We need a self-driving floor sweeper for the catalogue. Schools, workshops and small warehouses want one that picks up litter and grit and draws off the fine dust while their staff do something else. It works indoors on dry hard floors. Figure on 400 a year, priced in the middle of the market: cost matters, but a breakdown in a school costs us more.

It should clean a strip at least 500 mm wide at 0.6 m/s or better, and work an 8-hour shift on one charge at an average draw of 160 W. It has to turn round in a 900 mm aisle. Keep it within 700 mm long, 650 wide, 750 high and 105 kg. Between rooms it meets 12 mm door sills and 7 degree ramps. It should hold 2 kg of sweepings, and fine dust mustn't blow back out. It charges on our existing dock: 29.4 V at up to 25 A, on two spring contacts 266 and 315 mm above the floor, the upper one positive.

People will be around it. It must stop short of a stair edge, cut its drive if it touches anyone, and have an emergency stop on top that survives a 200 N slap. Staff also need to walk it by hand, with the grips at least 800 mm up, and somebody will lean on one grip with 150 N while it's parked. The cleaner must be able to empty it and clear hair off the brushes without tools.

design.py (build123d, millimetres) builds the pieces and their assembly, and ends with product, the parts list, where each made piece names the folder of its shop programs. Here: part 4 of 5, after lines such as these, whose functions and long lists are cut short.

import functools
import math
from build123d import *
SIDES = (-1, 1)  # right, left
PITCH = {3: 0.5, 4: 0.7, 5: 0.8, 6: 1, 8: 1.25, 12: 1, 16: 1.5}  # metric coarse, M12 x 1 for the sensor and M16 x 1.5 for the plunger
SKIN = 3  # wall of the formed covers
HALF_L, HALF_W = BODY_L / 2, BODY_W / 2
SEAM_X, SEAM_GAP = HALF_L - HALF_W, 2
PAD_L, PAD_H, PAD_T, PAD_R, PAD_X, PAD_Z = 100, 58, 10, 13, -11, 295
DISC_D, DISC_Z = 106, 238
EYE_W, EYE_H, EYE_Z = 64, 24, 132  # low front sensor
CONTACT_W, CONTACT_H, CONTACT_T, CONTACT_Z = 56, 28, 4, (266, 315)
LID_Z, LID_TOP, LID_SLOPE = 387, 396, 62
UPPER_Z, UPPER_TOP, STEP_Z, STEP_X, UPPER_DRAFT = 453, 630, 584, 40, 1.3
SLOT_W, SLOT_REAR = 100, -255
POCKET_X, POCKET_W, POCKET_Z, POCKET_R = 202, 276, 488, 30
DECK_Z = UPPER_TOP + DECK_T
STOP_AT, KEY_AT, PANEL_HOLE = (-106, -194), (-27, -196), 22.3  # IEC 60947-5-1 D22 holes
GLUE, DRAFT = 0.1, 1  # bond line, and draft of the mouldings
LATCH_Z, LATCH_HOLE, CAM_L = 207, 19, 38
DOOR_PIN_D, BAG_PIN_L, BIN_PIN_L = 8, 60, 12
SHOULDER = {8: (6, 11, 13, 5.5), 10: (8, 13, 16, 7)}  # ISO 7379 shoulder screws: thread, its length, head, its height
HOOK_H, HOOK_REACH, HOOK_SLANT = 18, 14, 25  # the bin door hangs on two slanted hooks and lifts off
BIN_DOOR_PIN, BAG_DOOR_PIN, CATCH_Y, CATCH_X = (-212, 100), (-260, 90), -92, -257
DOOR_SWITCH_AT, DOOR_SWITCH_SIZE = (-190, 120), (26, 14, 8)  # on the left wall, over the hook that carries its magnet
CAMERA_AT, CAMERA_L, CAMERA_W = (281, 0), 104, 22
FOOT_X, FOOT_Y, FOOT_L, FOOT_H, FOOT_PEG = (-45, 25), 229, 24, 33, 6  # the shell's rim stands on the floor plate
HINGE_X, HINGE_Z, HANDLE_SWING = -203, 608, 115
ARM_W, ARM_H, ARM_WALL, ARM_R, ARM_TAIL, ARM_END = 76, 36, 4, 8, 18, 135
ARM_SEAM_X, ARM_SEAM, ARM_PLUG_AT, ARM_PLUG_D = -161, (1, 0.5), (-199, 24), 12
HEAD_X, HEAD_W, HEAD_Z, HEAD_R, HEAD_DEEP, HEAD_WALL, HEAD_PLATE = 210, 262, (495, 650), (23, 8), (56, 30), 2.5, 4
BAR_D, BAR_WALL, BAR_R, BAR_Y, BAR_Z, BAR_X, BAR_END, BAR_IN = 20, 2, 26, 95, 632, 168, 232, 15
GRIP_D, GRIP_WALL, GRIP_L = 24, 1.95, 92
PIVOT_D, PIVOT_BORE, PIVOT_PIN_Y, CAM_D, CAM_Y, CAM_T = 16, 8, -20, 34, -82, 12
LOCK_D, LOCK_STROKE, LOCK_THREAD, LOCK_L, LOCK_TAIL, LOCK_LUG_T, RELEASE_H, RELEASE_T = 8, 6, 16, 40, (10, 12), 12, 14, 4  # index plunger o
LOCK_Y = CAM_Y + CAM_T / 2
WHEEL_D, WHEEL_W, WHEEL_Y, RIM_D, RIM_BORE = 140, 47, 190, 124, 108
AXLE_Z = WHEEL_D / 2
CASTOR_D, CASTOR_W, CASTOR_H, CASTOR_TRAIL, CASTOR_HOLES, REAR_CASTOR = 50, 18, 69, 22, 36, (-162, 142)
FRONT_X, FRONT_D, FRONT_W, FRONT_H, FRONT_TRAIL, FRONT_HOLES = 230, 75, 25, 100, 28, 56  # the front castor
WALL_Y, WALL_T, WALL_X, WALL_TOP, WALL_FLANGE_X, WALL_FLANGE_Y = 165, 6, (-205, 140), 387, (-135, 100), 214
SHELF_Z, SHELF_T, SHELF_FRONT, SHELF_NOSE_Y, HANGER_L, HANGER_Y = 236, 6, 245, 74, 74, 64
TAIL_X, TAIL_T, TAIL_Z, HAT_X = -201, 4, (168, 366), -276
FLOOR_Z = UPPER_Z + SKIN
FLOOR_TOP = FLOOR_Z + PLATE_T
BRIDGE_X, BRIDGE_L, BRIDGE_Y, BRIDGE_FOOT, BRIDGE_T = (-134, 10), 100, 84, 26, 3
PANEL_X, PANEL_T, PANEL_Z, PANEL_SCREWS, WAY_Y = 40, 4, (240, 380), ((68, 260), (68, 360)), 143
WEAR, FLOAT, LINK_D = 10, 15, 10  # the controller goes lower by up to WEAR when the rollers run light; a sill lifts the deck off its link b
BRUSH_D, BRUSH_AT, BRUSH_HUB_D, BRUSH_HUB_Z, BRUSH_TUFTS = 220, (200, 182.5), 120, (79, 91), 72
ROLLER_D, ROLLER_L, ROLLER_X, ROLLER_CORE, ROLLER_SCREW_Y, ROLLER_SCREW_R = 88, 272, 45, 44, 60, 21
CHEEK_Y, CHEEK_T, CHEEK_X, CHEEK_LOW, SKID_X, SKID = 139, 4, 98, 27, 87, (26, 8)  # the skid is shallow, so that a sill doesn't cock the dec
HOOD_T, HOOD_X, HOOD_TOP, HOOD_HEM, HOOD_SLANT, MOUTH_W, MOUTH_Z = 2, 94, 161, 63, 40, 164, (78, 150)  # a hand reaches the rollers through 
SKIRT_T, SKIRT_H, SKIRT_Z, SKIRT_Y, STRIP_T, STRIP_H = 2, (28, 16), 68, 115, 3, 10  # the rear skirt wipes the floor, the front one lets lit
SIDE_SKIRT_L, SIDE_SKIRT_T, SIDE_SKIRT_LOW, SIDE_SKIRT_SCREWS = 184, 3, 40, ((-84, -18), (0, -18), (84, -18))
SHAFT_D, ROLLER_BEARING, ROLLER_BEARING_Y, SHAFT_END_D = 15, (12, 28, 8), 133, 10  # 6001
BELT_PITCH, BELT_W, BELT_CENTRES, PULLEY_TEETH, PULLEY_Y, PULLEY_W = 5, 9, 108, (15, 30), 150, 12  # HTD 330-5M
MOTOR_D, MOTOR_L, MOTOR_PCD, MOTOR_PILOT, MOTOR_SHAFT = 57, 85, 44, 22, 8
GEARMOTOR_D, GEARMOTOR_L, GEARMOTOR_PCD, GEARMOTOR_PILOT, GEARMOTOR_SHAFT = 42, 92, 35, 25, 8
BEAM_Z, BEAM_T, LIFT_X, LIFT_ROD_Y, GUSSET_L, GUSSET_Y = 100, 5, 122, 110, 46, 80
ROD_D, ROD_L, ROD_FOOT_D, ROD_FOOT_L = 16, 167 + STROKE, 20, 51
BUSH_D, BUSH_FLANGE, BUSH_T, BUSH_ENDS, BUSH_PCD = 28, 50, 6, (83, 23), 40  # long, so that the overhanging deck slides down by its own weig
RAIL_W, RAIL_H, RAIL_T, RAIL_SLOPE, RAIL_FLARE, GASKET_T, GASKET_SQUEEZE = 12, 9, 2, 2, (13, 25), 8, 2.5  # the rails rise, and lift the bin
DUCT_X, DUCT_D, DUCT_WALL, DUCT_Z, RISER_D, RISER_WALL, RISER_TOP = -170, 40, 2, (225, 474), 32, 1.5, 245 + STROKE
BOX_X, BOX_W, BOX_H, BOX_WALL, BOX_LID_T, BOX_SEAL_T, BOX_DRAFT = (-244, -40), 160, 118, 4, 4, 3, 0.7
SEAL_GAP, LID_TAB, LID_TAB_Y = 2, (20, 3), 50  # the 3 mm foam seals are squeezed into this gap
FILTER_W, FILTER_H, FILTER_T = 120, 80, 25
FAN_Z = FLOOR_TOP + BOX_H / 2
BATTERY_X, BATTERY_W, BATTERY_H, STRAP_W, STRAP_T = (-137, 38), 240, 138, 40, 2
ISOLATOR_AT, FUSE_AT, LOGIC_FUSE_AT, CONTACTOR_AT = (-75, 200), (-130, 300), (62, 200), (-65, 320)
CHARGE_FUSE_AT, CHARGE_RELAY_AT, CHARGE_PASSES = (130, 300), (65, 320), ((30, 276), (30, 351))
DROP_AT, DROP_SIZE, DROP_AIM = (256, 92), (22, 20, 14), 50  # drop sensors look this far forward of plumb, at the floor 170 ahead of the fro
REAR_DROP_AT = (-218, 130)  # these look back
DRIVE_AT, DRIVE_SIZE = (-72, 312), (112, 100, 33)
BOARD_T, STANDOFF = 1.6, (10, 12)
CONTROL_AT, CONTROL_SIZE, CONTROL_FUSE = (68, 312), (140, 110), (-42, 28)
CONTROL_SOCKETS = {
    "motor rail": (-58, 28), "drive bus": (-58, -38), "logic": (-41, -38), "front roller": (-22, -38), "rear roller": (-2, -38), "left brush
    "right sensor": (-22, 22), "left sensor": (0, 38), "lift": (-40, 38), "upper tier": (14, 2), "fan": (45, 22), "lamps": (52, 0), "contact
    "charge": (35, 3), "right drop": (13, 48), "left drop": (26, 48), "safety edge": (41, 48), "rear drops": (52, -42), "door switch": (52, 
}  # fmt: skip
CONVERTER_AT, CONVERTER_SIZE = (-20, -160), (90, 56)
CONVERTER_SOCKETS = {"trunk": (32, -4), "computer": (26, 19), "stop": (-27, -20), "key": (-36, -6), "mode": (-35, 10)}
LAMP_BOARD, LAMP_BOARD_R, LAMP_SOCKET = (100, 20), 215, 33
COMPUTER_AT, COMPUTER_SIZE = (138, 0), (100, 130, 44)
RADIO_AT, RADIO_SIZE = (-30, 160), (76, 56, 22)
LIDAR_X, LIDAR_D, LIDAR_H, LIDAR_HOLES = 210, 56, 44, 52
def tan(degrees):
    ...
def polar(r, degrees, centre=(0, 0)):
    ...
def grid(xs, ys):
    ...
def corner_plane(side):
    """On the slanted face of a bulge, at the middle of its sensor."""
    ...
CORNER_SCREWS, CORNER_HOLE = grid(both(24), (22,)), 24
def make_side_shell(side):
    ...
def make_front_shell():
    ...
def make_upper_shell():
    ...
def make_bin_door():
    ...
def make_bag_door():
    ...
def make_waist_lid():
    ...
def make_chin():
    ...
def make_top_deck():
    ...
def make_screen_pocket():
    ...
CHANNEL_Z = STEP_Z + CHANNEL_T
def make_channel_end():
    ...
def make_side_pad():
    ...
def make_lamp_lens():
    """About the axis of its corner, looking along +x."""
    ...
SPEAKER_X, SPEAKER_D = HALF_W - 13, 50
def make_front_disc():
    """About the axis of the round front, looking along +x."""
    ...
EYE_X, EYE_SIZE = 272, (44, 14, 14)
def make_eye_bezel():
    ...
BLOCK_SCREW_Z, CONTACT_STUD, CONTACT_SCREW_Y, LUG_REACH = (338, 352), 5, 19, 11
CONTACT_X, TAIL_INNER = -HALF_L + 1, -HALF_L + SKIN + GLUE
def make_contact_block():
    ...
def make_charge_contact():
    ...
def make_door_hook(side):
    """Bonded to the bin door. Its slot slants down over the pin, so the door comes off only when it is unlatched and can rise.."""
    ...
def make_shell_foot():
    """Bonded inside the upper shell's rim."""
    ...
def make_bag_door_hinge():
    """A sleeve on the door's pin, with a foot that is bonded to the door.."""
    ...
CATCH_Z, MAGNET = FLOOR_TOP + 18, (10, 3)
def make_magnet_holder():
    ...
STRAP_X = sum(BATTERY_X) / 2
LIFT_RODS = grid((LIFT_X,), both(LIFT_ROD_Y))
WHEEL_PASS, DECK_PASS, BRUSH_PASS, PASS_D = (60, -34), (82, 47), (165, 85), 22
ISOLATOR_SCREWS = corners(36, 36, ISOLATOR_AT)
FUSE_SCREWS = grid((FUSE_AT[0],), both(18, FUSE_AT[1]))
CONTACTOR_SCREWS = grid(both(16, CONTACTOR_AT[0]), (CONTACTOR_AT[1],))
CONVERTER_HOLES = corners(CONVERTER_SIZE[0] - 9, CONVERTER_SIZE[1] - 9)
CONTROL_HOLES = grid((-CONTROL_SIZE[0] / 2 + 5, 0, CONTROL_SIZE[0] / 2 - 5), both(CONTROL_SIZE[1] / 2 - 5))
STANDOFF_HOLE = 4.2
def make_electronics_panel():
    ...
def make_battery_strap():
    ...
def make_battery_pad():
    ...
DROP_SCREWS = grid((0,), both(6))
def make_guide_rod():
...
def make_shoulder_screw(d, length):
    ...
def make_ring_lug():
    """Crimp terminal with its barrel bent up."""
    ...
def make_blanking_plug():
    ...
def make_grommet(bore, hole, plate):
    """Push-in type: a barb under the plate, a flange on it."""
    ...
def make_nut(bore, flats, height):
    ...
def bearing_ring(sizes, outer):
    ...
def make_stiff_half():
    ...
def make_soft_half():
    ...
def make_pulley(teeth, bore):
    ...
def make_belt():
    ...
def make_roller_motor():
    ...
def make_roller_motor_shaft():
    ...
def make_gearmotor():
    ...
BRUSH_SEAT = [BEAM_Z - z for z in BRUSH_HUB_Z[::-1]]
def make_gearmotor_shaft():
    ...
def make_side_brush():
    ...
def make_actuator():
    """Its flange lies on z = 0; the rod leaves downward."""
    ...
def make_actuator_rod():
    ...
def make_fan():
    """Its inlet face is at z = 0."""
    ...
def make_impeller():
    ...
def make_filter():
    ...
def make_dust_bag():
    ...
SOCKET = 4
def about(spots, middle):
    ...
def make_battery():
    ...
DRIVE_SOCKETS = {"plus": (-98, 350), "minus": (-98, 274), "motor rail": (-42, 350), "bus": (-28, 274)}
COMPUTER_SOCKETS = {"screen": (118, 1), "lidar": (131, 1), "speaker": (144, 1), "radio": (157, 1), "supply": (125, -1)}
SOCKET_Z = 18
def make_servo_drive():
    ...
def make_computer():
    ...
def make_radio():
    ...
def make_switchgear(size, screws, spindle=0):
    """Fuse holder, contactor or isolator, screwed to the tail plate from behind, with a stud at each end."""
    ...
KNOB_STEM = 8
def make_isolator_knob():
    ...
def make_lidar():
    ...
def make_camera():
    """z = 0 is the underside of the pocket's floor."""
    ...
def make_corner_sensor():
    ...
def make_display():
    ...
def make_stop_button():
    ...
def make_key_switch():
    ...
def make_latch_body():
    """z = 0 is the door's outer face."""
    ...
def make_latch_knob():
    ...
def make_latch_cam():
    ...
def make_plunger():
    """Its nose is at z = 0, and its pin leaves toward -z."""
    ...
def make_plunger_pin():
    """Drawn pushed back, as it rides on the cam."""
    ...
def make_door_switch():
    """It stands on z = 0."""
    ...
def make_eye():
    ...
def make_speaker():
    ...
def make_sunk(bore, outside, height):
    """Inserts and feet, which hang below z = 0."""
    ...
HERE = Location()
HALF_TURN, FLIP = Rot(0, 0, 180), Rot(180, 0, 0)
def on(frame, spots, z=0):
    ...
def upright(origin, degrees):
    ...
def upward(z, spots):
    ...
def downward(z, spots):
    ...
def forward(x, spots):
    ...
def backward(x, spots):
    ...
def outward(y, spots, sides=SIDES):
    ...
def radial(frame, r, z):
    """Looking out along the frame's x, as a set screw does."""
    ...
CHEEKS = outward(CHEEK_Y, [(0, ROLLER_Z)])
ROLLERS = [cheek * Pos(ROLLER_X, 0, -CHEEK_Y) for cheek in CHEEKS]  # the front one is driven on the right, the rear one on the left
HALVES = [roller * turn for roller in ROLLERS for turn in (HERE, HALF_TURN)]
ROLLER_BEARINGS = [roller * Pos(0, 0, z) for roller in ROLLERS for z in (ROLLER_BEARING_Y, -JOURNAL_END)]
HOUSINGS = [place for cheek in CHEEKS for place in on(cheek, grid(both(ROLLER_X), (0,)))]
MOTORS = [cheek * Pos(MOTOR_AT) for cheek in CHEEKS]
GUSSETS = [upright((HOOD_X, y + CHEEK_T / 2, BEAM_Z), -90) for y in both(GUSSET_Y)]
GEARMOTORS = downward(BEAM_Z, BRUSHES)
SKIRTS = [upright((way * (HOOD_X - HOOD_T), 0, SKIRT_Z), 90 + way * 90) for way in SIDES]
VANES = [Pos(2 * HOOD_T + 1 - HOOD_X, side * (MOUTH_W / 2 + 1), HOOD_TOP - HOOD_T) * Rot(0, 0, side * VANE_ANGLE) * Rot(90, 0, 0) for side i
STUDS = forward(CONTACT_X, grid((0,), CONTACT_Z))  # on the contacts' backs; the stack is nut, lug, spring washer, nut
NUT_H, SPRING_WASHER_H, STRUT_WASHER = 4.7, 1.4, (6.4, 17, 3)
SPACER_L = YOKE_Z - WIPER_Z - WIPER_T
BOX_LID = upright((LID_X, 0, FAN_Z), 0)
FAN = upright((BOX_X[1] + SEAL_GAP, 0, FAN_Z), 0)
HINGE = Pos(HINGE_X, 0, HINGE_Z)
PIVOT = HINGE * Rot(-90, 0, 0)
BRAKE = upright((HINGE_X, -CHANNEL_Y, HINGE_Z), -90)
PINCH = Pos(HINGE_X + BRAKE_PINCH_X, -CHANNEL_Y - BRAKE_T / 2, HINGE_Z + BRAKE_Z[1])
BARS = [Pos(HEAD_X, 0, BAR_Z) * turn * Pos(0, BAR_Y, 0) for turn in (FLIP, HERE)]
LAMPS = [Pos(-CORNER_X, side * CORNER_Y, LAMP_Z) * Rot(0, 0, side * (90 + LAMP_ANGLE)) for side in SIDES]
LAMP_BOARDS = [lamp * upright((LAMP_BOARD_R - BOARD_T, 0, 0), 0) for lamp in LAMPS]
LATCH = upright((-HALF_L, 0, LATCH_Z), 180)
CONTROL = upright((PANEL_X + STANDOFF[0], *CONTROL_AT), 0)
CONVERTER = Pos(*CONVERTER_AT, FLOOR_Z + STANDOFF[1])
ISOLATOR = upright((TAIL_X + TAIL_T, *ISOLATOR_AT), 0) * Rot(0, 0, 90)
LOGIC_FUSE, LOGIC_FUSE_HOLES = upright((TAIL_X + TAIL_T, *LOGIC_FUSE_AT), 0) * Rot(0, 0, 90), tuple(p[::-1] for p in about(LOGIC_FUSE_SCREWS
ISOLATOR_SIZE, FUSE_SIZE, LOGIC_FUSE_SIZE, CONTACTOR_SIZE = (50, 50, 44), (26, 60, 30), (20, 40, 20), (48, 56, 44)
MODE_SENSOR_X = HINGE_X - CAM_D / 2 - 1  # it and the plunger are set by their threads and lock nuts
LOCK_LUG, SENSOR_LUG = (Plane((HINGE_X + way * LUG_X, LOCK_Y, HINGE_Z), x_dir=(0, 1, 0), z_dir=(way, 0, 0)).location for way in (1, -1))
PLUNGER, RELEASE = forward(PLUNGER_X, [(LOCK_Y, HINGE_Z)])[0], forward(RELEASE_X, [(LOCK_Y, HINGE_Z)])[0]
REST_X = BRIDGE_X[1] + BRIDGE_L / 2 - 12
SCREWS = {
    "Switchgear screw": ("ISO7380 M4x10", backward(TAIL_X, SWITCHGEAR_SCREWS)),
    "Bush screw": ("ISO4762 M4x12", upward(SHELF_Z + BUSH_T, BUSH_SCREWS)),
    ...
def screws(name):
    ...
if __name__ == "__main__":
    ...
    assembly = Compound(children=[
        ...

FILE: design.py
        upright((DOOR_SWITCH_AT[0], WALL_Y, DOOR_SWITCH_AT[1]), -90) * make_door_switch(),  # Door switch-1
        *[place * make_guide_rod() for place in upward(BEAM_Z, LIFT_RODS)],  # Guide rod
        *[place * make_guide_bush() for place in upward(SHELF_Z + BUSH_T / 2, LIFT_RODS)],  # Guide bush
        *[place * make_ring(8.4, 24, 2) for place in upward(BEAM_Z + ROD_L, LIFT_RODS)],  # Rod stop
        Pos(LIFT_X, 0, SHELF_Z) * make_actuator(),  # Actuator-1
        Pos(LIFT_X, 0, BEAM_Z + FLOAT) * make_actuator_rod(),  # Actuator rod-1

        Pos(LIFT_X, 0, BEAM_Z - BEAM_T) * FLIP * make_shoulder_screw(LINK_D, BEAM_T + FLOAT),  # Lift link-1
        HERE * make_roller_hood(),  # Roller hood-1
        *[place * make_guide_vane() for place in VANES],  # Guide vane
        *[place * make_deck_cheek() for place in CHEEKS],  # Deck cheek
        HERE * make_brush_beam(),  # Brush beam-1
        *[place * make_beam_gusset() for place in GUSSETS],  # Beam gusset
        HERE * make_bin_roof(),  # Bin roof-1
        RAIL_FRAME * make_bin_rail(-1),  # Right bin rail-1
        RAIL_FRAME * make_bin_rail(1),  # Left bin rail-1
        Pos(BIN_X, 0, ROOF_Z - GASKET_T) * make_bin_gasket(),  # Bin gasket-1
        Pos(BIN_X, 0, BIN_TOP) * make_litter_bin(),  # Litter bin-1
        Pos(DUCT_X, 0, ROOF_Z + HOOD_T) * make_riser(),  # Riser-1
        Pos(DUCT_X, 0, RISER_TOP - 12) * make_ring(RISER_D, DUCT_D - 2 * DUCT_WALL, 10),  # Riser seal-1
        SKIRTS[0] * make_skirt(SKIRT_H[0]),  # Rear skirt-1
        SKIRTS[1] * make_skirt(SKIRT_H[1]),  # Front skirt-1
        *[place * Pos(0, 0, CHEEK_T) * make_side_skirt() for place in CHEEKS],  # Side skirt
        *[place * make_ring(4.3, 9, 0.8) for cheek in CHEEKS for place in on(cheek, SIDE_SKIRT_SCREWS, CHEEK_T + SIDE_SKIRT_T - 0.3)],  # Skirt washer
        *[place * Pos(0, 0, SKIRT_T - 0.3) * make_skirt_strip() for place in SKIRTS],  # Skirt strip
        *[place * make_roller_shaft() for place in ROLLERS],  # Roller shaft
        *[place * make_stiff_half() for place in HALVES[:2]],  # Stiff roller half
        *[place * make_soft_half() for place in HALVES[2:]],  # Soft roller half
        *[place * bearing_ring(ROLLER_BEARING, False) for place in ROLLER_BEARINGS],  # Roller bearing inner
        *[place * bearing_ring(ROLLER_BEARING, True) for place in ROLLER_BEARINGS],  # Roller bearing outer
        *[place * make_bearing_housing() for place in HOUSINGS],  # Bearing housing
        *[place * Pos(0, 0, PULLEY_Y) * make_pulley(PULLEY_TEETH[1], SHAFT_END_D) for place in ROLLERS],  # Roller pulley
        *[place * Pos(0, 0, PULLEY_Y - CHEEK_Y) * make_pulley(PULLEY_TEETH[0], MOTOR_SHAFT) for place in MOTORS],  # Motor pulley
        *[place * Pos(0, 0, PULLEY_Y + (PULLEY_W - BELT_W) / 2) * make_belt() for place in ROLLERS],  # Belt
        *[place * make_roller_motor() for place in MOTORS],  # Roller motor
        *[place * make_roller_motor_shaft() for place in MOTORS],  # Roller motor shaft
        *[place * make_gearmotor() for place in GEARMOTORS],  # Gearmotor
        *[place * make_gearmotor_shaft() for place in GEARMOTORS],  # Gearmotor shaft
        *[place * make_side_brush() for place in upward(0, BRUSHES)],  # Side brush
        Pos(DUCT_X, 0, DUCT_Z[0]) * make_duct(),  # Duct-1
        HERE * make_dust_box(),  # Dust box-1
        *[place * make_sunk(4, 5, 8) for place in backward(BOX_X[0] - SEAL_GAP, BOX_LID_SCREWS)],  # Lid insert
        HERE * make_dust_bag(),  # Dust bag-1
        upright((FILTER_X - FILTER_T, 0, FAN_Z), 0) * make_filter(),  # Filter-1
        BOX_LID * make_dust_box_lid(),  # Dust box lid-1
        BOX_LID * Pos(0, 0, BOX_LID_T) * make_lid_seal(),  # Lid seal-1
        FAN * Pos(0, 0, -SEAL_GAP) * make_fan_seal(),  # Fan seal-1
        FAN * make_fan(),  # Fan-1
        FAN * make_impeller(),  # Impeller-1
        upright((BRIDGE_X[1] + BRIDGE_L / 2 - MUFFLER_T, 0, (FLOOR_TOP + STEP_Z - BRIDGE_T) / 2), 0) * make_exhaust_foam(),  # Exhaust foam-1
        Pos(STRAP_X, 0, SHELF_Z) * make_battery(),  # Battery-1
        Pos(STRAP_X, 0, SHELF_Z + BATTERY_H) * make_battery_pad(),  # Battery pad-1
        Pos(STRAP_X, 0, SHELF_Z) * make_battery_strap(),  # Battery strap-1
        ISOLATOR * make_switchgear(ISOLATOR_SIZE, tuple(about(ISOLATOR_SCREWS, ISOLATOR_AT)), KNOB_STEM),  # Isolator-1
        ISOLATOR * make_isolator_knob(),  # Isolator knob-1
        upright((TAIL_X + TAIL_T, *FUSE_AT), 0) * make_switchgear(FUSE_SIZE, tuple(about(FUSE_SCREWS, FUSE_AT))),  # Main fuse-1
        LOGIC_FUSE * make_switchgear(LOGIC_FUSE_SIZE, LOGIC_FUSE_HOLES),  # Logic fuse-1
        upright((TAIL_X + TAIL_T, *CONTACTOR_AT), 0) * make_switchgear(CONTACTOR_SIZE, tuple(about(CONTACTOR_SCREWS, CONTACTOR_AT))),  # Contactor-1
        upright((TAIL_X + TAIL_T, *CHARGE_FUSE_AT), 0) * make_switchgear(FUSE_SIZE, tuple(about(FUSE_SCREWS, FUSE_AT))),  # Charge fuse-1
        upright((TAIL_X + TAIL_T, *CHARGE_RELAY_AT), 0) * make_switchgear(CONTACTOR_SIZE, tuple(about(CONTACTOR_SCREWS, CONTACTOR_AT))),  # Charge relay-1
        *[place * make_grommet(8, 16, TAIL_T) for place in forward(TAIL_X, CHARGE_PASSES)],  # Tail grommet
        HERE * make_electronics_panel(),  # Electronics panel-1
        upright((PANEL_X + PANEL_T, *DRIVE_AT), 0) * make_servo_drive(),  # Servo drive-1
        *[place * make_ring(3, STANDOFF_HOLE, STANDOFF[0]) for place in on(CONTROL, CONTROL_HOLES, -STANDOFF[0])],  # Panel standoff
        CONTROL * make_control_board(),  # Control board-1
        *[place * make_ring(3, STANDOFF_HOLE, STANDOFF[1]) for place in on(CONVERTER, CONVERTER_HOLES, -STANDOFF[1])],  # Floor standoff
        CONVERTER * make_converter_board(),  # Converter board-1
        Pos(*COMPUTER_AT, FLOOR_TOP) * make_computer(),  # Computer-1
        Pos(*RADIO_AT, FLOOR_TOP) * make_radio(),  # Radio-1
        Pos(LIDAR_X, 0, LID_TOP) * make_lidar(),  # Lidar-1
        Pos(*CAMERA_AT, POCKET_Z) * make_camera(),  # Depth camera-1
        *[corner_plane(side).location * make_corner_sensor() for side in SIDES],  # Corner sensor
        upright((EYE_X, 0, EYE_Z), 0) * make_eye(),  # Low sensor-1
        upright((SEAM_X + SPEAKER_X - 3, 0, DISC_Z), 0) * make_speaker(),  # Speaker-1
        *[place * make_lamp_board() for place in LAMP_BOARDS],  # Lamp board
        Pos(*STOP_AT, DECK_Z) * make_ring(PANEL_HOLE, 72, 1),  # Stop legend-1
        Pos(*STOP_AT, DECK_Z + 1) * make_stop_button(),  # Stop button-1
        Pos(*KEY_AT, DECK_Z) * make_ring(PANEL_HOLE, 55, 1),  # Key legend-1
        Pos(*KEY_AT, DECK_Z + 1) * make_key_switch(),  # Key switch-1
        *[place * make_nut(22, 28, 5) for place in downward(UPPER_TOP - SKIN, [STOP_AT, KEY_AT])],  # Panel nut
        HERE * make_contact_block(),  # Contact block-1
        *[place * make_charge_contact() for place in backward(CONTACT_X, grid((0,), CONTACT_Z))],  # Charge contact
        *[place * Pos(0, 0, z) * make_nut(CONTACT_STUD, 8, NUT_H) for z in (0, NUT_H + 1 + SPRING_WASHER_H) for place in STUDS],  # Stud nut
        *[place * Pos(0, 0, NUT_H) * make_ring_lug() for place in STUDS],  # Charge lug
        *[place * Pos(0, 0, NUT_H + 1) * make_ring(5.3, 11, SPRING_WASHER_H) for place in STUDS],  # Stud washer
        HERE * make_handle_channel(),  # Handle channel-1
        LOCK_LUG * make_lock_lug(),  # Lock lug-1
        SENSOR_LUG * make_sensor_lug(),  # Sensor lug-1
        SENSOR_LUG * Pos(0, 0, LUG_T) * Rot(0, 0, 30) * make_nut(12, 17, 4),  # Lock nut-1
        LOCK_LUG * Pos(0, 0, LOCK_LUG_T) * make_nut(LOCK_THREAD, 24, 8),  # Plunger nut-1
        PLUNGER * make_plunger(),  # Plunger-1
        PLUNGER * make_plunger_pin(),  # Plunger pin-1
        RELEASE * make_lock_release(),  # Lock release-1
        RELEASE * Pos(0, 0, RELEASE_T) * make_nut(5, 8, NUT_H),  # Release nut-1
        upright((MODE_SENSOR_X, LOCK_Y, HINGE_Z), 180) * make_pin(12, 22),  # Mode sensor-1
        upright((STOP_BAR_AT[0], -SLOT_W / 2, STOP_BAR_AT[1]), 90) * make_stop_bar(),  # Stop bar-1
        Pos(REST_X, 0, CHANNEL_Z) * FLIP * make_sunk(0, 20, 3),  # Handle rest-1
        *[PIVOT * turn * make_pivot_bush() for turn in (FLIP, HERE)],  # Pivot bush
        BRAKE * make_handle_brake(),  # Handle brake-1
        PINCH * make_ring(5.3, 11, SPRING_WASHER_H),  # Spring washer-1
        PIVOT * make_pivot_shaft(),  # Pivot shaft-1
        HINGE * Pos(0, PIVOT_PIN_Y, -ARM_H / 2) * make_dowel(*PIVOT_PIN),  # Pivot pin-1
        HINGE * make_handle_arm(),  # Handle arm-1
        HINGE * make_arm_cap(),  # Arm cap-1
        Pos(*ARM_PLUG_AT, HINGE_Z + ARM_H / 2) * make_blanking_plug(),  # Arm plug-1
        HINGE * Pos(0, STEM_Y, 0) * make_handle_stem(),  # Handle stem-1
        HERE * make_head_plate(),  # Head plate-1
        upright((HEAD_X, 0, HINGE_Z), 0) * make_grommet(8, 16, HEAD_PLATE),  # Grommet-1
        *[place * make_handle_bar() for place in BARS],  # Handle bar
        *[place * make_grip() for place in outward(BAR_END - GRIP_L, [(BAR_X, BAR_Z)])],  # Grip
        *[place * make_pin(BAR_D - 2 * BAR_WALL + 0.4, 12) for place in outward(BAR_END - 12, [(BAR_X, BAR_Z)])],  # Bar plug
        HERE * make_screen_housing(),  # Screen housing-1
        SCREEN_FACE.offset(-HEAD_WALL - GLUE).location * make_display(),  # Display-1
        HERE * make_side_shell(-1),  # Right shell-1
        HERE * make_side_shell(1),  # Left shell-1
        *[place * make_side_pad() for place in outward(HALF_W, [(PAD_X, PAD_Z)])],  # Side pad
        *[place * make_lamp_lens() for place in LAMPS],  # Lamp lens
        HERE * make_front_shell(),  # Front shell-1
        Pos(SEAM_X, 0, DISC_Z) * make_front_disc(),  # Front disc-1
        HERE * make_eye_bezel(),  # Sensor bezel-1
        HERE * make_waist_lid(),  # Waist lid-1
        HERE * make_chin(),  # Chin-1
        HERE * make_upper_shell(),  # Upper shell-1
        *[Pos(x, side * FOOT_Y, FLOOR_TOP) * Rot(0, 0, 90 - side * 90) * make_shell_foot() for side in SIDES for x in FOOT_X],  # Shell foot
        HERE * make_top_deck(),  # Top deck-1
        HERE * make_screen_pocket(),  # Screen pocket-1
        HERE * make_channel_end(),  # Channel end-1
        HERE * make_bin_door(),  # Bin door-1
        HERE * make_door_hook(-1),  # Right door hook-1
        HERE * make_door_hook(1),  # Left door hook-1
        Pos(BIN_DOOR_PIN[0], WALL_Y - 6, BIN_DOOR_PIN[1]) * Rot(0, HOOK_SLANT, 0) * Pos(6, 0, HOOK_H / 2) * make_pin(*MAGNET),  # Switch magnet-1
        LATCH * make_latch_body(),  # Latch body-1
        LATCH * Pos(0, 0, -SKIN - 3) * make_nut(LATCH_HOLE, 23, 3),  # Latch nut-1
        LATCH * make_latch_knob(),  # Latch knob-1
        LATCH * make_latch_cam(),  # Latch cam-1
        HERE * make_bag_door(),  # Bag door-1
        HERE * make_bag_door_hinge(),  # Bag door hinge-1
        HERE * make_magnet_holder(),  # Magnet holder-1
        upright((CATCH_X, CATCH_Y, CATCH_Z), 180) * make_pin(*MAGNET),  # Door magnet-1
        *[place * FLIP * make_shoulder_screw(DOOR_PIN_D, BIN_PIN_L) for place in outward(WALL_Y - BIN_PIN_L, [BIN_DOOR_PIN])],  # Bin door pin
        Pos(*BAG_DOOR_PIN, FLOOR_TOP + BAG_PIN_L) * make_shoulder_screw(DOOR_PIN_D, BAG_PIN_L),  # Bag door pin-1
        *screws("Switchgear screw"),  # Switchgear screw
        *screws("Bush screw"),  # Bush screw
        *screws("Actuator screw"),  # Actuator screw
        *screws("Lift rod screw"),  # Lift rod screw
        *screws("Front castor screw"),  # Front castor screw
        *screws("Drop sensor screw"),  # Drop sensor screw
        *screws("Rod stop screw"),  # Rod stop screw
        *screws("Housing screw"),  # Housing screw
        *screws("Motor screw"),  # Motor screw
        *screws("Roller screw"),  # Roller screw
        *screws("Roller set screw"),  # Roller set screw
        *screws("Motor set screw"),  # Motor set screw
        *screws("Gearmotor screw"),  # Gearmotor screw
        *screws("Brush screw"),  # Brush screw
        *screws("Skirt screw"),  # Skirt screw
        *screws("Side skirt screw"),  # Side skirt screw
        *screws("Guide screw"),  # Guide screw
        *screws("Strut screw"),  # Strut screw
        *screws("Yoke screw"),  # Yoke screw
        *screws("Axle set screw"),  # Axle set screw
        *screws("Cover screw"),  # Cover screw
        *screws("Wheel brush screw"),  # Wheel brush screw
        *screws("Spacer screw"),  # Spacer screw
        *screws("Castor screw"),  # Castor screw
        *screws("Strap screw"),  # Strap screw
        *screws("Drive screw"),  # Drive screw
        *screws("Board screw"),  # Board screw
        *screws("Panel screw"),  # Panel screw
        *screws("Plate screw"),  # Plate screw
        *screws("Lidar screw"),  # Lidar screw
        *screws("Post bolt"),  # Post bolt
        *screws("Chin screw"),  # Chin screw
        *screws("Unit screw"),  # Unit screw
        *screws("Fan screw"),  # Fan screw
        *screws("Box screw"),  # Box screw
        *screws("Thumb screw"),  # Thumb screw
        *screws("Bridge screw"),  # Bridge screw
        *screws("Stop bar screw"),  # Stop bar screw
        *screws("Brake screw"),  # Brake screw
        *screws("Pinch screw"),  # Pinch screw
        *screws("Camera screw"),  # Camera screw
        *screws("Upper shell screw"),  # Upper shell screw
        *screws("Head screw"),  # Head screw
        *screws("Stem screw"),  # Stem screw
        *screws("Contact screw"),  # Contact screw
        *screws("Contact stud"),  # Contact stud
        *screws("Contact block screw"),  # Contact block screw
        *screws("Pad screw"),  # Pad screw
        *screws("Lamp screw"),  # Lamp screw
        *screws("Sensor screw"),  # Sensor screw
        *screws("Side screw"),  # Side screw
        *screws("Tail screw"),  # Tail screw
        *screws("Door switch screw"),  # Door switch screw
    ])  # fmt: skip

    def copies(name, *numbers):
        return [f"{name}-{k}" for k in numbers]

    def each(k, *names):
        return [f"{name}-{k}" for name in names]

    def run(name, first, last):
        return copies(name, *range(first, last + 1))

    def made(name, material, finish, **words):
        return {name: {"folder": name.lower().replace(" ", "_"), "material": material, "finish": finish, **words}}

    def bought(names, what, finish=None, grams=None, **words):
        """One name, or the parts of one unit."""
        facts = {k: v for k, v in (("finish", finish), ("grams", grams)) if v}
        return {name: {"bought": what, **facts, **words} for name in names.split(", ")}

    def thread(d, start, end, male=False, pitch=None):
        return {"male": male, "d": d, "pitch": pitch or PITCH[d], "from": list(start), "to": list(end)}

    def tapped(d, spots, start, end):
        return [thread(d, (*p, start), (*p, end)) for p in spots]

    def shoulder_screw(name, d, length, grams):
        size, end = SHOULDER[d][:2]
        return bought(name, f"ISO7379 shoulder screw {d} x {length}, M{size}", "blackened steel", grams, threads=[thread(size, (0, 0, -length), (0, 0, -length - end), True)])

    UP, DOWN, FRONT, REAR, LEFT, RIGHT = [0, 0, 1], [0, 0, -1], [1, 0, 0], [-1, 0, 0], [0, 1, 0], [0, -1, 0]
    OUT, IN = {1: RIGHT, 2: LEFT}, {1: LEFT, 2: RIGHT}
    PAIR = (1, 2)

    def axis(place, way=1):
        return [round(way * v, 5) for v in Plane(place).z_dir]

    def put(names, way=None, travel=40, **words):
        return {"put": names.split(", ") if isinstance(names, str) else names, **({"from": way, "travel": travel} if way else {}), **words}

    def group(name, way, travel, *steps):
        return [{"group": name, "steps": list(steps)}, put("@" + name, way, travel)]

    def drive(name, first=1, last=None):
        """Steps that put in screws, each along its own axis."""
        size, places = SCREWS[name]
        ways = {}
        for k in range(first, (last or len(places)) + 1):
            ways.setdefault(tuple(axis(places[k - 1])), []).append(f"{name}-{k}")
        return [put(names, list(way), float(size.split()[1].split("x")[1]) + 2) for way, names in ways.items()]

    def hub_motor(k):
        inner, outer = (each(2 * k - end, "Hub bearing inner", "Hub bearing outer") for end in (1, 0))
        cap = group(f"cap {k}", OUT[k], 20, put(f"Hub cap-{k}"), put(outer, IN[k], 15))
        rotor = group(f"rotor {k}", OUT[k], 50, put(f"Hub rim-{k}"), put(f"Tyre-{k}", OUT[k], 50), put(f"Magnet ring-{k}", OUT[k]), *cap)
        cover = group(f"cover {k}", IN[k], 40, put(f"Hub cover-{k}"), put(inner, OUT[k], 15), put(f"Hub seal-{k}", IN[k], 10), put(f"Encoder ring-{k}", OUT[k], 12))
        stator = [put(f"Hub axle-{k}"), put(f"Lead sleeve-{k}", DOWN, 10), put(f"Stator-{k}", OUT[k]), put(each(k, "Encoder head", "Wave washer"), IN[k])]
        return [*group(f"wheel {k}", OUT[k], 30, *stator, *rotor, *cover, *drive("Cover screw", 6 * k - 5, 6 * k)), *drive("Axle set screw", k, k)]

    def two(k, *names):
        """The two copies of each that belong to one side."""
        return [copy for name in names for copy in run(name, 2 * k - 1, 2 * k)]

    def strut(k):
        """Built on the bench, where the yoke's screws draw the springs together."""
        guide = group(f"guide {k}", UP, 120, put(f"Strut guide-{k}"), put(two(k, "Strut bush"), DOWN, 20), put(two(k + 2, "Strut bush"), UP, 20))
        rods = [put(f"Axle block-{k}"), put(two(k, "Strut rod"), UP), put(two(k, "Strut washer"), DOWN, 5), *drive("Strut screw", 2 * k - 1, 2 * k), put(two(k, "Strut spring"), UP, 190)]
        yoke = [put(f"Strut yoke-{k}", UP, 10), *drive("Yoke screw", 2 * k - 1, 2 * k), put(two(k, "Brush spacer"), DOWN, 10), *drive("Spacer screw", 2 * k - 1, 2 * k)]
        wiper = [put(f"Wheel brush-{k}", DOWN, 10), *drive("Wheel brush screw", 2 * k - 1, 2 * k)]
        return [*group(f"strut {k}", DOWN, 230, *rods, *guide, *yoke, *wiper), *drive("Guide screw", 4 * k - 3, 4 * k)]

    def roller(k):
        halves = [put(name, axis(radial(place, 0, 0)), 15) for name, place in zip(ROLLER_PIECES[k], HALVES[2 * k - 2 :])]
        ends = [put(each(2 * k - 1 + end, "Roller bearing inner", "Roller bearing outer"), (OUT, IN)[end][k], 35) for end in (0, 1)]
        return [*group(ROLLER_NAMES[k], DOWN, 80, put(f"Roller shaft-{k}"), *halves, *drive("Roller screw", 4 * k - 3, 4 * k)), *ends]

    def roller_drive(k):
        motor = put(each(k, "Roller motor", "Roller motor shaft"), IN[k], 30)
        pulleys = [put(each(k, "Roller pulley", "Motor pulley"), OUT[k], 20), *drive("Roller set screw", k, k), *drive("Motor set screw", k, k)]
        return [motor, *pulleys, put(f"Belt-{k}", in_place="wound"), *drive("Motor screw", 4 * k - 3, 4 * k)]  # the endless belt goes on together with its pulleys

    def castor(k):
        return [put(each(k, "Castor head", "Castor fork", "Castor wheel"), DOWN), *drive("Castor screw", 4 * k - 3, 4 * k)]

    def contact(k):
        return group(f"contact {k}", REAR, 25, put(f"Charge contact-{k}"), *drive("Contact stud", k, k), put(f"Stud nut-{k}", FRONT, 20))

    def side_shell(k, name):
        lamp = [put(f"Lamp lens-{k}", axis(LAMP_BOARDS[k - 1], -1), 20), put(f"Lamp board-{k}", axis(LAMP_BOARDS[k - 1], -1), 20), *drive("Lamp screw", 2 * k - 1, 2 * k)]
        return group(name.lower(), OUT[k], 250, put(f"{name}-1"), put(f"Side pad-{k}", OUT[k], 15), *drive("Pad screw", 2 * k - 1, 2 * k), *lamp)

    STEEL, ALU, WHITE, BLACK, FRAME = "mild steel S235", "aluminium 6061-T6", "#e4e4e8 paint", "black plastic", "#2b2d30 paint"
    JET = "#0e0e10 paint"
    WALLS = {1: "Right wall-1", 2: "Left wall-1"}
    WHEEL_NAMES, CASTOR_NAMES = {1: "right wheel", 2: "left wheel"}, {1: "right castor", 2: "left castor"}
    ROLLER_NAMES, BRUSH_NAMES = {1: "front roller", 2: "rear roller"}, {1: "right brush", 2: "left brush"}
    ROLLER_PIECES = {1: run("Stiff roller half", 1, 2), 2: run("Soft roller half", 1, 2)}
    STRUT_NAMES, FRONT_CASTOR_NAME, PLUNGER_NAME = {1: "right strut", 2: "left strut"}, "swivel castor 75 mm, 80 kg", "index plunger M16x1.5, hardened pin 8, stroke 6, spring 15 N, with threaded tail"
    BAG_DOOR_SWING, DOOR_OFF = 85, 200
    OFF_HOOKS, OFF_RAILS = ([round(-polar(1, a)[0], 5), 0, round(polar(1, a)[1], 5)] for a in (HOOK_SLANT, -RAIL_SLOPE))

    def hinge(name, on, at, way, **words):
        return {"name": name, "type": "hinge", "on": on, "moves": name, "at": list(at), "axis": way, **words}

    def slide(name, on, at, way, ends, **words):
        return {**hinge(name, on, at, way, **words), "type": "slide", "range": ends}

    def run_of(body, d, *spots):
        """Points and directions along straight runs, each corner rounded to nearly four diameters."""
        spots = [Vector(*p) for p in spots]
        ways = [(b - a).normalized() for a, b in zip(spots, spots[1:])]
        marks = [(spots[0], ways[0])]
        for corner, before, after in zip(spots[1:], ways, ways[1:]):
            reach = 3.8 * d * tan(before.get_angle(after) / 2)
            marks += [(corner - before * reach, before), (corner + after * reach, after)]
        marks.append((spots[-1], ways[-1]))
        kept = [m for k, m in enumerate(marks) if k in (0, len(marks) - 1) or min((m[0] - other[0]).length for other in (marks[k - 1], marks[-1])) > 1]
        return [[body, [round(v, 1) for v in p], [round(v, 3) for v in way]] for p, way in kept]

    def cable(d, colour, *spots, start=None):
        """A cable on the frame; start is the body that it comes from, and its run there."""
        return {"d": d, "finish": colour + " rubber", "through": (run_of(start[0], d, *start[1:]) if start else []) + run_of("frame", d, *spots)}

    def control(name, x=None):
        """A socket of the control board, or the point in front of it at x."""
        u, v = CONTROL_SOCKETS[name]
        return x or PANEL_X + STANDOFF[0] + BOARD_T + 1, CONTROL_AT[0] + u, CONTROL_AT[1] + v

    def converter(name, z=None):
        u, v = CONVERTER_SOCKETS[name]
        return CONVERTER_AT[0] + u, CONVERTER_AT[1] + v, z or FLOOR_Z + STANDOFF[1] + BOARD_T + 1

    def servo(name, x=None):
        return x or PANEL_X + PANEL_T + DRIVE_SIZE[2] + SOCKET, *DRIVE_SOCKETS[name]

    def computer(name, y=None):
        x, side = COMPUTER_SOCKETS[name]
        return x, y or side * (COMPUTER_SIZE[1] / 2 + SOCKET), FLOOR_TOP + SOCKET_Z

    def lamp(k, end, depth):
        return tuple((LAMP_BOARDS[k - 1] * Pos(end * LAMP_SOCKET, 0, -depth)).position)

    def wheel_lead(k, side):
        """Three phases of 1.5 mm2 and eight signal cores. The jacket ends in the axle; the span above the strut swings with the wheel."""
        y, body, jacket, slot = WHEEL_PASS[1] + 4.2 * side, STRUT_NAMES[k], side * (WHEEL_Y + 15), side * (WHEEL_Y + 24)
        lead = cable(7, "black", (0, side * 100, 204), (0, y, 204), (WHEEL_PASS[0], y, 204), (WHEEL_PASS[0], y, DRIVE_AT[1] - DRIVE_SIZE[1] / 2 - SOCKET), start=(body, (0, jacket, AXLE_Z), (0, side * 150, AXLE_Z), (0, side * 150, 165)))
        return [lead, *[{"d": 2, "finish": "blue rubber", "through": run_of(body, 2, (x, slot, AXLE_Z - 17.5), (x, slot, AXLE_Z), (x, jacket, AXLE_Z))} for x in (-2.1, 0, 2.1)]]

    def drop_lead(name, side):
        x, y, z = DROP_AT[0] - DROP_SIZE[0] / 2, side * DROP_AT[1], FRONT_H - DROP_SIZE[2] / 2
        return cable(3, "grey", (x, y, z), (x - 13, y, z), (x - 13, y, control(name)[2]), control(name, 100), control(name))

    def charge_lug(k, x=NUT_H + 13):
        return tuple((STUDS[k] * Pos(LUG_REACH, 0, x)).position)

    def rail_core(colour, z):
        ends = [servo("motor rail"), servo("motor rail", 104), control("motor rail", 104), control("motor rail")]
        return cable(5, colour, *[(p[0], p[1], p[2] + z) for p in ends])

    def roller_lead(name, *loop):
        x, y, _ = control(name, DECK_PASS[0])
        return cable(5, "black", (x, y, SHELF_Z - 8), control(name, x), control(name), start=("deck", *loop, (x, y, 152), (x, y, 190)))

    def brush_lead(name, side):
        x, y = BRUSH_PASS[0], side * BRUSH_PASS[1]
        loop = [(*polar(r, -side * 135, (BRUSH_AT[0], side * BRUSH_AT[1])), 172) for r in (GEARMOTOR_D / 2, 40)] + [(x, side * 125, 128), (x, y, 128), (x, y, 160)]
        return cable(3.5, "black", (x, y, SHELF_Z - 10), (x, y, control(name)[2]), *[control(name, 90)] * (side < 0), control(name), start=("deck", *loop))

    def corner_lead(name, side):
        x, y, z = corner_plane(side).from_local_coords((0, CORNER_HOLE / 2 - 0.5, -SKIN - 3))
        return cable(3.5, "grey", (x, y, z), (x, y, 208), (190, side * 150, 215), (190, side * 150, control(name)[2]), control(name, 100), control(name))

    def up_trunk(d, name, start, z, spot, y):
        return cable(d, "grey", *start, (130, spot[1], z), (*spot, z), (*spot, 486), computer(name, y), computer(name))

    SCREEN_RUN = [(228, 0), (35, 0), (0, -31), (-130, -31), (-130, 0), (-20, 0), (-20, 31), (-135, 31), (HINGE_X + 30, 6), (HINGE_X, 6), (HINGE_X, 24)]

    # Supply rails
    #   battery, 25.9 V (21 to 29.4), 60 A at the peak: 7S pack, 60 A main fuse, 100 A isolator, cores of 10 mm2
    #   charge, 29.4 V, 25 A, cores of 6 mm2: tail contacts, normally open charge relay, 30 A fuse, pack. The contacts are dead until the controller sees the dock's pilot voltage
    #     on the relay's sense core; the relay opens when that current stops, and with the key or the isolator off
    #   motor rail, 25.9 V, 30 A + 25 A at the peak: 80 A contactor, servo drive, and on through two cores of 6 mm2 to the control board's 30 A fuse
    #     the stop button's first contact and the door switch, in series, open the contactor's coil and its precharge; the controller reads the rail, closes once it is charged, and finds a welded contact
    #   logic, 25.9 V, 5 A: isolator, logic fuse, a second fuse on the control board, trunk cable, key switch
    #   12 V, 3 A: converter board, for the computer and through it the screen, and 5 V USB for lidar, depth camera and radio
    #   5 V, 1 A and 3.3 V, 0.1 A: control board, for its controller, the three low sensors, the four drop sensors and the safety edge
    # Loads and inputs
    #   hub motors, 15 A peak, with Hall sensors and encoders: servo drive, a lead through each hollow axle; they brake electrically, and have no holding brake
    #   roller motors, 5 A peak, and fan, 8 A peak: drivers built in; fused supply, speed and pulse lines from the control board
    #   side brushes, 2 A peak, and lift with its end switches, 3 A peak: one H-bridge each on the control board
    #   contactor coil, charge relay and lamps: transistors on the control board, each behind a plug of its own kind; corner and low sensors: its two-wire bus; servo drive and computer: its CAN bus
    #   front drop sensors and safety edge: an input each on the control board, which halts the wheels; a broken lead reads as a drop or a hit
    #   rear drop sensors: one such input for both, in series
    #   stop button's second contact, key switch and the handle's mode sensor: converter board, trunk cable, control board; speaker: computer
    # Each cable holds all the cores of its plug, whose housing goes on after threading; the housings, most ring lugs and the ties to the frame aren't drawn
    CABLES = [
        *[cable(d, "red", (-116.5, side * 123, 346), (-135, side * 123, 346), (-155, side * 130, 333), (-178, side * 130, 333)) for side, d in zip(SIDES, (6, 5))],  # battery to main fuse and to charge fuse
        cable(6, "red", (-182, -130, 264), (-176, -130, 200), (-176, -106, 200)),  # fuse to isolator
        cable(6, "red", (-175, -47, 204), (-175, -47, 240), (-175, -65, 268), (-175, -65, 286)),  # isolator to contactor
        cable(6, "red", (-175, -69, 351), (-175, -95, 351), (-125, -WAY_Y, 360), (-60, -WAY_Y, 350), (105, -WAY_Y, 350), servo("plus", 105), servo("plus")),
        cable(6, "black", (-108.5, -123, 276), (-92, -123, 276), (-65, -WAY_Y, 274), (105, -WAY_Y, 274), servo("minus", 105), servo("minus")),
        cable(5, "red", (-182, 130, 264), (-182, 130, 238), (-175, 65, 238), (-175, 65, 286)),  # charge fuse to charge relay
        cable(5, "red", charge_lug(1), charge_lug(1, 34), (-224, *CHARGE_PASSES[1]), (-175, *CHARGE_PASSES[1]), (-175, 61, CHARGE_PASSES[1][1])),
        cable(5, "black", charge_lug(0), charge_lug(0, 34), (-224, *CHARGE_PASSES[0]), (-145, *CHARGE_PASSES[0]), (-145, 125, 276), (-116.5, 125, 276)),
        cable(3.5, "grey", (-158, 89, 305), (-158, WAY_Y, 305), (90, WAY_Y, 305), control("charge", 90), control("charge")),
        rail_core("red", 2.6), rail_core("black", -2.6),
        cable(4, "grey", servo("bus"), servo("bus", 96), control("drive bus", 96), control("drive bus")),
        cable(4, "red", (-175, -44, 198), (-190, -6, 198), (-190, 12, 198), (-187, 36, 200)),  # isolator to logic fuse
        cable(3, "orange", (-187, 88, 200), (-187, 106, 200), (-160, 106, 200), (-110, 30, 222), (20, 27, 222), (DECK_PASS[0], 27, 216), control("logic", DECK_PASS[0]), control("logic")),
        cable(3, "grey", (-193.6, -41, 298), (-193.6, 30, 298), (-145, 30, 298), (-145, WAY_Y, 298), (80, WAY_Y, 298), control("contactor", 80), control("contactor")),
        cable(3, "grey", lamp(2, -1, 1), lamp(2, -1, 66), (-60, WAY_Y, 312), (80, WAY_Y, 312), control("lamps", 80), control("lamps")),
        cable(3.5, "grey", lamp(2, 1, 1), lamp(2, 1, 24), lamp(1, -1, 24), lamp(1, -1, 1)),
        *wheel_lead(1, -1), *wheel_lead(2, 1), drop_lead("right drop", -1), drop_lead("left drop", 1),
        cable(3, "grey", *[(REAR_DROP_AT[0] + 7, y, z) for y, z in ((-127, CASTOR_H), (-127, 163), (127, 163), (127, CASTOR_H))]),  # right rear drop sensor to the left one
        cable(3, "grey", (REAR_DROP_AT[0] + 7, 133, CASTOR_H), (REAR_DROP_AT[0] + 7, 133, 140), (-186, 150, 140), (-186, 150, 270), (-130, WAY_Y, 270), (80, WAY_Y, 270), control("rear drops", 80), control("rear drops")),
        cable(3, "grey", (-190, 161, 127), (-190, 161, 284), (-130, WAY_Y, 284), (80, WAY_Y, 284), control("door switch", 80), control("door switch")),
        cable(3, "grey", (264, 126, 108), (240, 126, 125), (240, 126, control("safety edge")[2]), control("safety edge", 100), control("safety edge")),
        roller_lead("front roller", (ROLLER_X, MOTOR_L - CHEEK_Y, 188), (ROLLER_X, -30, 188), (DECK_PASS[0], 8, 152)),  # the deck's leads hang in loops that allow the whole lift
        roller_lead("rear roller", (-ROLLER_X, CHEEK_Y - MOTOR_L, 188), (-ROLLER_X, 14, 188), (10, 14, 188), (30, 62, 182)),
        brush_lead("right brush", -1), brush_lead("left brush", 1),
        cable(3.5, "black", (157, 6, 330), (157, 6, 350), control("lift", 90), control("lift")),
        corner_lead("right sensor", -1), corner_lead("left sensor", 1),
        cable(3.5, "grey", (EYE_X, 15, EYE_Z), (255, 15, EYE_Z), control("low sensor", 255), control("low sensor")),
        cable(5, "black", (36, 15, 535), (82, 15, 535), (54, 138, 535), (54, 138, 380), control("fan", 98), control("fan")),
        cable(7, "grey", converter("trunk"), converter("trunk", 515), (74, converter("trunk")[1], 515), (66, 124, 515), (66, 124, 378), (108, 124, 345), control("upper tier", 108), control("upper tier")),
        up_trunk(4, "lidar", [(LIDAR_X, 0, LID_TOP), (LIDAR_X, 0, 372)], 372, (73, 135), 100),
        up_trunk(3.5, "speaker", [(258, 0, DISC_Z + 11), (258, 0, 366)], 366, (68, 145), 115),
        cable(5, "black", converter("computer"), converter("computer", 494), computer("supply", -120), computer("supply")),
        cable(3.5, "black", computer("radio"), (157, 174, FLOOR_TOP + 12), (RADIO_AT[0] + RADIO_SIZE[0] / 2 + SOCKET, 174, FLOOR_TOP + 12)),
        # The leads of camera, screen, stop button and key have loops of 200 and more: they are plugged while the cover or the head is held off
        cable(3.5, "black", (COMPUTER_AT[0] + COMPUTER_SIZE[0] / 2 + SOCKET, 0, FLOOR_TOP + SOCKET_Z), (212, 0, 478), (212, -135, 474), (244, -125, 474), (244, 0, 478), (CAMERA_AT[0] - CAMERA_W / 2, 0, 478)),
        cable(4, "black", (HINGE_X, 90, HINGE_Z), (HINGE_X, 115, HINGE_Z), (118, 92, 560), computer("screen", 92), computer("screen"), start=("handle", *[(x, y, HINGE_Z) for x, y in SCREEN_RUN])),
        cable(4, "grey", (*STOP_AT, DECK_Z - 43), (*STOP_AT, 490), (STOP_AT[0], -150, 490), (STOP_AT[0], -150, 600), (-47, -150, 600), converter("stop", 530), converter("stop")),
        cable(4, "grey", (*KEY_AT, DECK_Z - 43), (*KEY_AT, 505), (20, -205, 505), (20, -205, 600), (-10, -180, 600), converter("key", 560), converter("key")),
        cable(3.5, "grey", (MODE_SENSOR_X - 22, LOCK_Y, HINGE_Z), (-259, LOCK_Y, HINGE_Z), (-250, -115, 600), converter("mode", 520), converter("mode")),
    ]  # fmt: skip

    product = {
        "name": "Autonomous floor sweeper SW55-A",
        "yearly": 400,
        "pieces": {
            **made("Shelf", STEEL, FRAME), **made("Right wall", STEEL, FRAME), **made("Left wall", STEEL, FRAME), **made("Tail plate", STEEL, FRAME),
            **made("Tail bracket", STEEL, FRAME), **made("Castor plate", STEEL, FRAME), **made("Shell bracket", STEEL, FRAME), **made("Top plate", STEEL, FRAME),
            **made("Post", ALU, JET), **made("Cable trunk", "ABS", BLACK), **made("Floor plate", STEEL, FRAME), **made("Stop stand", STEEL, FRAME), **made("Bridge", STEEL, WHITE),
            **made("Axle block", ALU, JET), **made("Hub axle", "steel C45", "blackened steel"), **made("Hub cover", ALU, JET),
            **made("Hub rim", STEEL, "blackened steel"), **made("Hub cap", ALU, JET),
            **made("Castor hanger", STEEL, FRAME), **made("Cross member", STEEL, FRAME), **made("Bumper plate", STEEL, FRAME), **made("Handle brake", "brass C360", "brass"),
            **made("Strut guide", ALU, "aluminium"), **made("Strut rod", "alloy steel 42CrMo4", "blackened steel"), **made("Strut spring", "spring steel", "spring steel"), **made("Strut yoke", STEEL, "zinc steel"),
            **made("Guide rod", "stainless steel 303", "stainless steel"), **made("Guide bush", "acetal (POM)", "white plastic"),
            **made("Roller hood", STEEL, FRAME), **made("Deck cheek", STEEL, FRAME), **made("Brush beam", STEEL, FRAME), **made("Beam gusset", STEEL, FRAME), **made("Bin roof", STEEL, FRAME),
            **made("Right bin rail", STEEL, FRAME), **made("Left bin rail", STEEL, FRAME), **made("Guide vane", STEEL, FRAME), **made("Riser", STEEL, FRAME), **made("Bin gasket", "foam", "black foam"), **made("Litter bin", "PP", "dark grey plastic"),
            **made("Rear skirt", "rubber NR", "black rubber"), **made("Front skirt", "rubber NR", "black rubber"), **made("Side skirt", "rubber NR", "black rubber"),
            **made("Skirt strip", STEEL, "zinc steel"), **made("Roller shaft", "stainless steel 303", "stainless steel"),
            **made("Bearing housing", ALU, "aluminium"), **made("Duct", "ABS", BLACK), **made("Dust box", "ABS", "grey plastic"), **made("Dust box lid", "acrylic", "clear"),
            **made("Lid seal", "foam", "black foam"), **made("Fan seal", "foam", "black foam"), **made("Exhaust foam", "foam", "dark grey foam"),
            **made("Battery pad", "foam", "black foam"), **made("Battery strap", STEEL, "zinc steel"), **made("Electronics panel", STEEL, "zinc steel"),
            **made("Control board", "FR4", "green"), **made("Converter board", "FR4", "blue"), **made("Lamp board", "FR4", "white"),
            **made("Contact block", "ABS", WHITE), **made("Charge contact", "copper", "nickel"),
            **made("Handle channel", STEEL, WHITE), **made("Sensor lug", STEEL, WHITE), **made("Lock lug", STEEL, WHITE), **made("Lock release", STEEL, "zinc steel"), **made("Stop bar", "stainless steel 303", "stainless steel"),
            **made("Pivot bush", "phosphor bronze", "bronze"), **made("Pivot shaft", "steel C45", "blackened steel"),  # the bushes are greased at assembly
            **made("Handle arm", "aluminium 6063-T6", WHITE), **made("Arm cap", "PA12", "grey plastic"), **made("Handle stem", "stainless steel 304", "stainless steel"),
            **made("Head plate", "stainless steel 304", WHITE), **made("Handle bar", "stainless steel 304", WHITE), **made("Grip", "rubber EPDM", "#45474d rubber"),
            **made("Screen housing", "ABS", WHITE), **made("Right shell", "ABS", WHITE), **made("Left shell", "ABS", WHITE), **made("Side pad", "ABS", "#d9dde0 plastic"),
            **made("Lamp lens", "PC", "#ffffff plastic"), **made("Front shell", "ABS", WHITE), **made("Front disc", "ABS", WHITE), **made("Sensor bezel", "PA12", BLACK),
            **made("Waist lid", "ABS", "#101114 plastic"), **made("Chin", "ABS", WHITE), **made("Upper shell", "ABS", WHITE), **made("Top deck", "acrylic", "#687583 plastic"),
            **made("Screen pocket", "ABS", "#9a9ca2 plastic"), **made("Channel end", "PA12", "#85878f plastic"), **made("Bin door", "ABS", WHITE), **made("Bag door", "ABS", WHITE),
            **made("Right door hook", "PA12", "grey plastic"), **made("Left door hook", "PA12", "grey plastic"), **made("Shell foot", "PA12", "grey plastic"),
            **made("Bag door hinge", "PA12", "grey plastic"), **made("Magnet holder", "PA12", "grey plastic"),
            **bought("Stator", "frameless hub motor 24 V 100 W 6 N m, stator 97 x 21 with 27 coils", "copper", 900),
            **bought("Magnet ring", "frameless hub motor 24 V 100 W 6 N m, rotor 108 x 21 with 30 magnets", "nickel", 210),
            **bought("Encoder head", "ring encoder head with Hall sensors 5 V, 4096 counts", "green plastic", 8),
            **bought("Encoder ring", "magnetic encoder ring 44 x 54", BLACK, 9),
            **bought("Hub bearing inner, Hub bearing outer", "BEARING 6003 2RS"), **bought("Roller bearing inner, Roller bearing outer", "BEARING 6001 2RS"),
            **bought("Hub seal", "lip seal 17 x 28 x 4", "black rubber", 4, material="rubber NBR"),
            **bought("Tyre", "polyurethane tyre band 140 x 45", "black rubber", 170, material="rubber"),
            **bought("Wheel brush", "nylon strip brush 26 mm", BLACK, 4),
            **bought("Brush spacer", "round spacer 5 x 120, M3 at both ends, nickel plated", "nickel", 12, threads=tapped(3, [(0, 0)], 0, 10) + tapped(3, [(0, 0)], SPACER_L, SPACER_L - 10)),
            **bought("Strut bush", "PTFE-lined wrapped bush 12 x 14 x 15, ISO 3547", "bronze", 5), **bought("Strut washer", "DIN7349 M6 thick washer", "zinc steel", 4.5), **bought("Skirt washer", "ISO7089 M4"),
            **bought("Wave washer", "wave spring washer 17 x 21.4, free height 1.5, 150 N", "spring steel", 1),
            **bought("Castor head", "swivel castor 50 mm, 40 kg", "zinc steel", 60), **bought("Castor fork", "swivel castor 50 mm, 40 kg", "zinc steel", 80),
            **bought("Castor wheel", "swivel castor 50 mm, 40 kg", "black rubber", 45), **bought("Rod stop", "DIN9021 M8 washer", "zinc steel", 6),
            **bought("Front castor head", FRONT_CASTOR_NAME, "zinc steel", 230), **bought("Front castor fork", FRONT_CASTOR_NAME, "zinc steel", 240), **bought("Front castor wheel", FRONT_CASTOR_NAME, "black rubber", 130),
            **bought("Safety edge", "pressure-sensitive safety edge 13 x 16 with clip foot, 260 long, normally closed", "black rubber", 55, material="rubber EPDM"),
            **bought("Drop sensor", "infrared drop sensor 5 V 0.2 W, range 200 mm", BLACK, 8, threads=tapped(3, DROP_SCREWS, 0, -6)),
            **bought("Door switch", "magnetic door switch 24 V 0.25 A, closed by a magnet within 15 mm", BLACK, 8),
            **bought("Actuator", "self-locking linear actuator 24 V 30 W 500 N, stroke 55, with end switches", "dark grey paint", 750),
            **bought("Actuator rod", "self-locking linear actuator 24 V 30 W 500 N, stroke 55, with end switches", "stainless steel", 120, threads=tapped(8, [(0, 0)], 0, 16)),
            **bought("Riser seal", "felt ring 32 x 36 x 10", "grey felt", 1, material="felt"),
            **bought("Stiff roller half", "half shell of a nylon bristle roller 88 x 272", BLACK, 240), **bought("Soft roller half", "half shell of a microfibre roller 88 x 272", "#4a6a8a plastic", 260),
            **bought("Pivot pin", "DIN6325 hardened dowel pin 6 m6 x 36", "steel", 8), **bought("Spring washer, Stud washer", "DIN6796 M5 conical spring washer", "blackened steel", 1), **bought("Bar plug", "rubber bung 16 x 12", "black rubber", 3, material="rubber"),
            **shoulder_screw("Bin door pin", DOOR_PIN_D, BIN_PIN_L, 12), **shoulder_screw("Bag door pin", DOOR_PIN_D, BAG_PIN_L, 31), **shoulder_screw("Lift link", LINK_D, BEAM_T + FLOAT, 27),
            **bought("Lead sleeve", "silicone sleeve 10 x 0.4", "black rubber", 0.1, material="silicone"), **bought("Grommet, Tail grommet", "push-in grommet 8 x 16 x 4", "black rubber", 1, material="rubber"),
            **bought("Frame grommet", "push-in grommet 18 x 22 x 6", "black rubber", 2, material="rubber"), **bought("Plate washer", "ISO7089 M5"),
            **bought("Roller pulley", "toothed pulley HTD 5M, 30 teeth, bore 10", "aluminium", 50, threads=[thread(4, (SHAFT_END_D / 2, 0, PULLEY_W / 2), (20, 0, PULLEY_W / 2))]),
            **bought("Motor pulley", "toothed pulley HTD 5M, 15 teeth, bore 8", "aluminium", 11, threads=[thread(4, (MOTOR_SHAFT / 2, 0, PULLEY_W / 2), (9, 0, PULLEY_W / 2))]),
            **bought("Belt", "toothed belt HTD 330-5M-9", "black rubber", 12, material="rubber CR"),
            **bought("Roller motor", "brushless motor 57 mm 24 V 60 W 2400 rpm with built-in driver", "black paint", 880, threads=tapped(4, MOTOR_SCREWS, 0, -8)),
            **bought("Roller motor shaft", "brushless motor 57 mm 24 V 60 W 2400 rpm with built-in driver", "steel", 16),
            **bought("Gearmotor", "planetary gear motor 42 mm 24 V 15 W, 27:1, 130 rpm", "steel", 520, threads=tapped(4, GEARMOTOR_SCREWS, 0, -8)),
            **bought("Gearmotor shaft", "planetary gear motor 42 mm 24 V 15 W, 27:1, 130 rpm", "steel", 22, threads=tapped(4, [(0, 0)], BRUSH_SEAT[1] - 3, BRUSH_SEAT[0] - 2)),
            **bought("Side brush", "side brush 220 mm, nylon on PP, hex drive", "#141414 plastic", 190),
            **bought("Lid insert", "INSERT M4x8"), **bought("Dust bag", "nonwoven dust bag 2.5 L", "white fabric", 25, material="felt"),
            **bought("Filter", "HEPA filter cartridge H13 120 x 80 x 25", "white plastic", 60),
            **bought("Fan", "brushless suction fan motor 24 V 150 W 9 kPa with built-in driver", "aluminium", 620), **bought("Impeller", "brushless suction fan motor 24 V 150 W 9 kPa with built-in driver", "aluminium", 80),
            **bought("Battery", "lithium-ion battery 7S 25.9 V 62 Ah, 60 A, with protection board and thermistor", "#23406b plastic", 13600),
            **bought("Isolator", "rotary battery isolator 48 V 100 A", BLACK, 160, threads=tapped(4, about(ISOLATOR_SCREWS, ISOLATOR_AT), 0, 8)),
            **bought("Isolator knob", "rotary battery isolator 48 V 100 A", "red plastic", 15),
            **bought("Main fuse", "MIDI fuse 60 A in its holder", BLACK, 45, threads=tapped(4, about(FUSE_SCREWS, FUSE_AT), 0, 8)),
            **bought("Logic fuse", "blade fuse 7.5 A in its holder", BLACK, 20, threads=tapped(4, LOGIC_FUSE_HOLES, 0, 8)),
            **bought("Contactor", "DC contactor 80 A, coil 24 V 2 W", BLACK, 190, threads=tapped(4, about(CONTACTOR_SCREWS, CONTACTOR_AT), 0, 8)),
            **bought("Charge fuse", "MIDI fuse 30 A in its holder", BLACK, 45, threads=tapped(4, about(FUSE_SCREWS, FUSE_AT), 0, 8)),
            **bought("Charge relay", "DC contactor 50 A, normally open, coil 24 V 2 W", BLACK, 190, threads=tapped(4, about(CONTACTOR_SCREWS, CONTACTOR_AT), 0, 8)),
            **bought("Stud nut", "ISO4032 M5", "brass"), **bought("Release nut", "ISO4032 M5"), **bought("Charge lug", "ring terminal M5 for 6 mm2, angled", "tin", 3, material="copper"),
            **bought("Arm plug", "blind grommet 12 x 4", "black rubber", 1, material="rubber"),
            **bought("Servo drive", "two-channel hub servo drive 24 V 2 x 15 A, CAN, shorts the motors when unpowered", JET, 450),
            **bought("Panel standoff", "STANDOFF M3x10"), **bought("Floor standoff", "STANDOFF M3x12"),
            **bought("Computer", "fanless navigation computer 12 V 15 W with inertial sensor", JET, 800),
            **bought("Radio", "4G and Wi-Fi module 5 V 2 W, USB", BLACK, 150), **bought("Lidar", "scanning lidar 5 V 2 W, 25 m", BLACK, 190),
            **bought("Depth camera", "depth camera 5 V 2 W, USB", "#0c0c0e plastic", 80),
            **bought("Corner sensor", "solid-state laser sensor 5 V 1 W", "#4d4e53 plastic", 60, threads=tapped(3, CORNER_SCREWS, 0, 6)),
            **bought("Low sensor", "time-of-flight sensor 5 V 0.5 W", BLACK, 8), **bought("Speaker", "speaker 50 mm 8 ohm 2 W", BLACK, 40),
            **bought("Stop legend", "legend disc 72 mm", "#e6d820 plastic", 5), **bought("Key legend", "legend disc 55 mm", "#e6d820 plastic", 3),
            **bought("Stop button", "emergency stop button 22 mm, twist release, 2 NC", "#d22835 plastic", 60, threads=[thread(22, (0, 0, 0), (0, 0, -16), True, 1.5)]),
            **bought("Key switch", "key switch 22 mm", "chrome", 70, threads=[thread(22, (0, 0, 0), (0, 0, -16), True, 1.5)]),
            **bought("Panel nut", "panel nut M22x1.5", BLACK, 3, threads=[thread(22, (0, 0, 0), (0, 0, 5), pitch=1.5)]),
            **bought("Plunger", PLUNGER_NAME, "blackened steel", 45, threads=[thread(LOCK_THREAD, (0, 0, 0), (0, 0, LOCK_L), True)]),
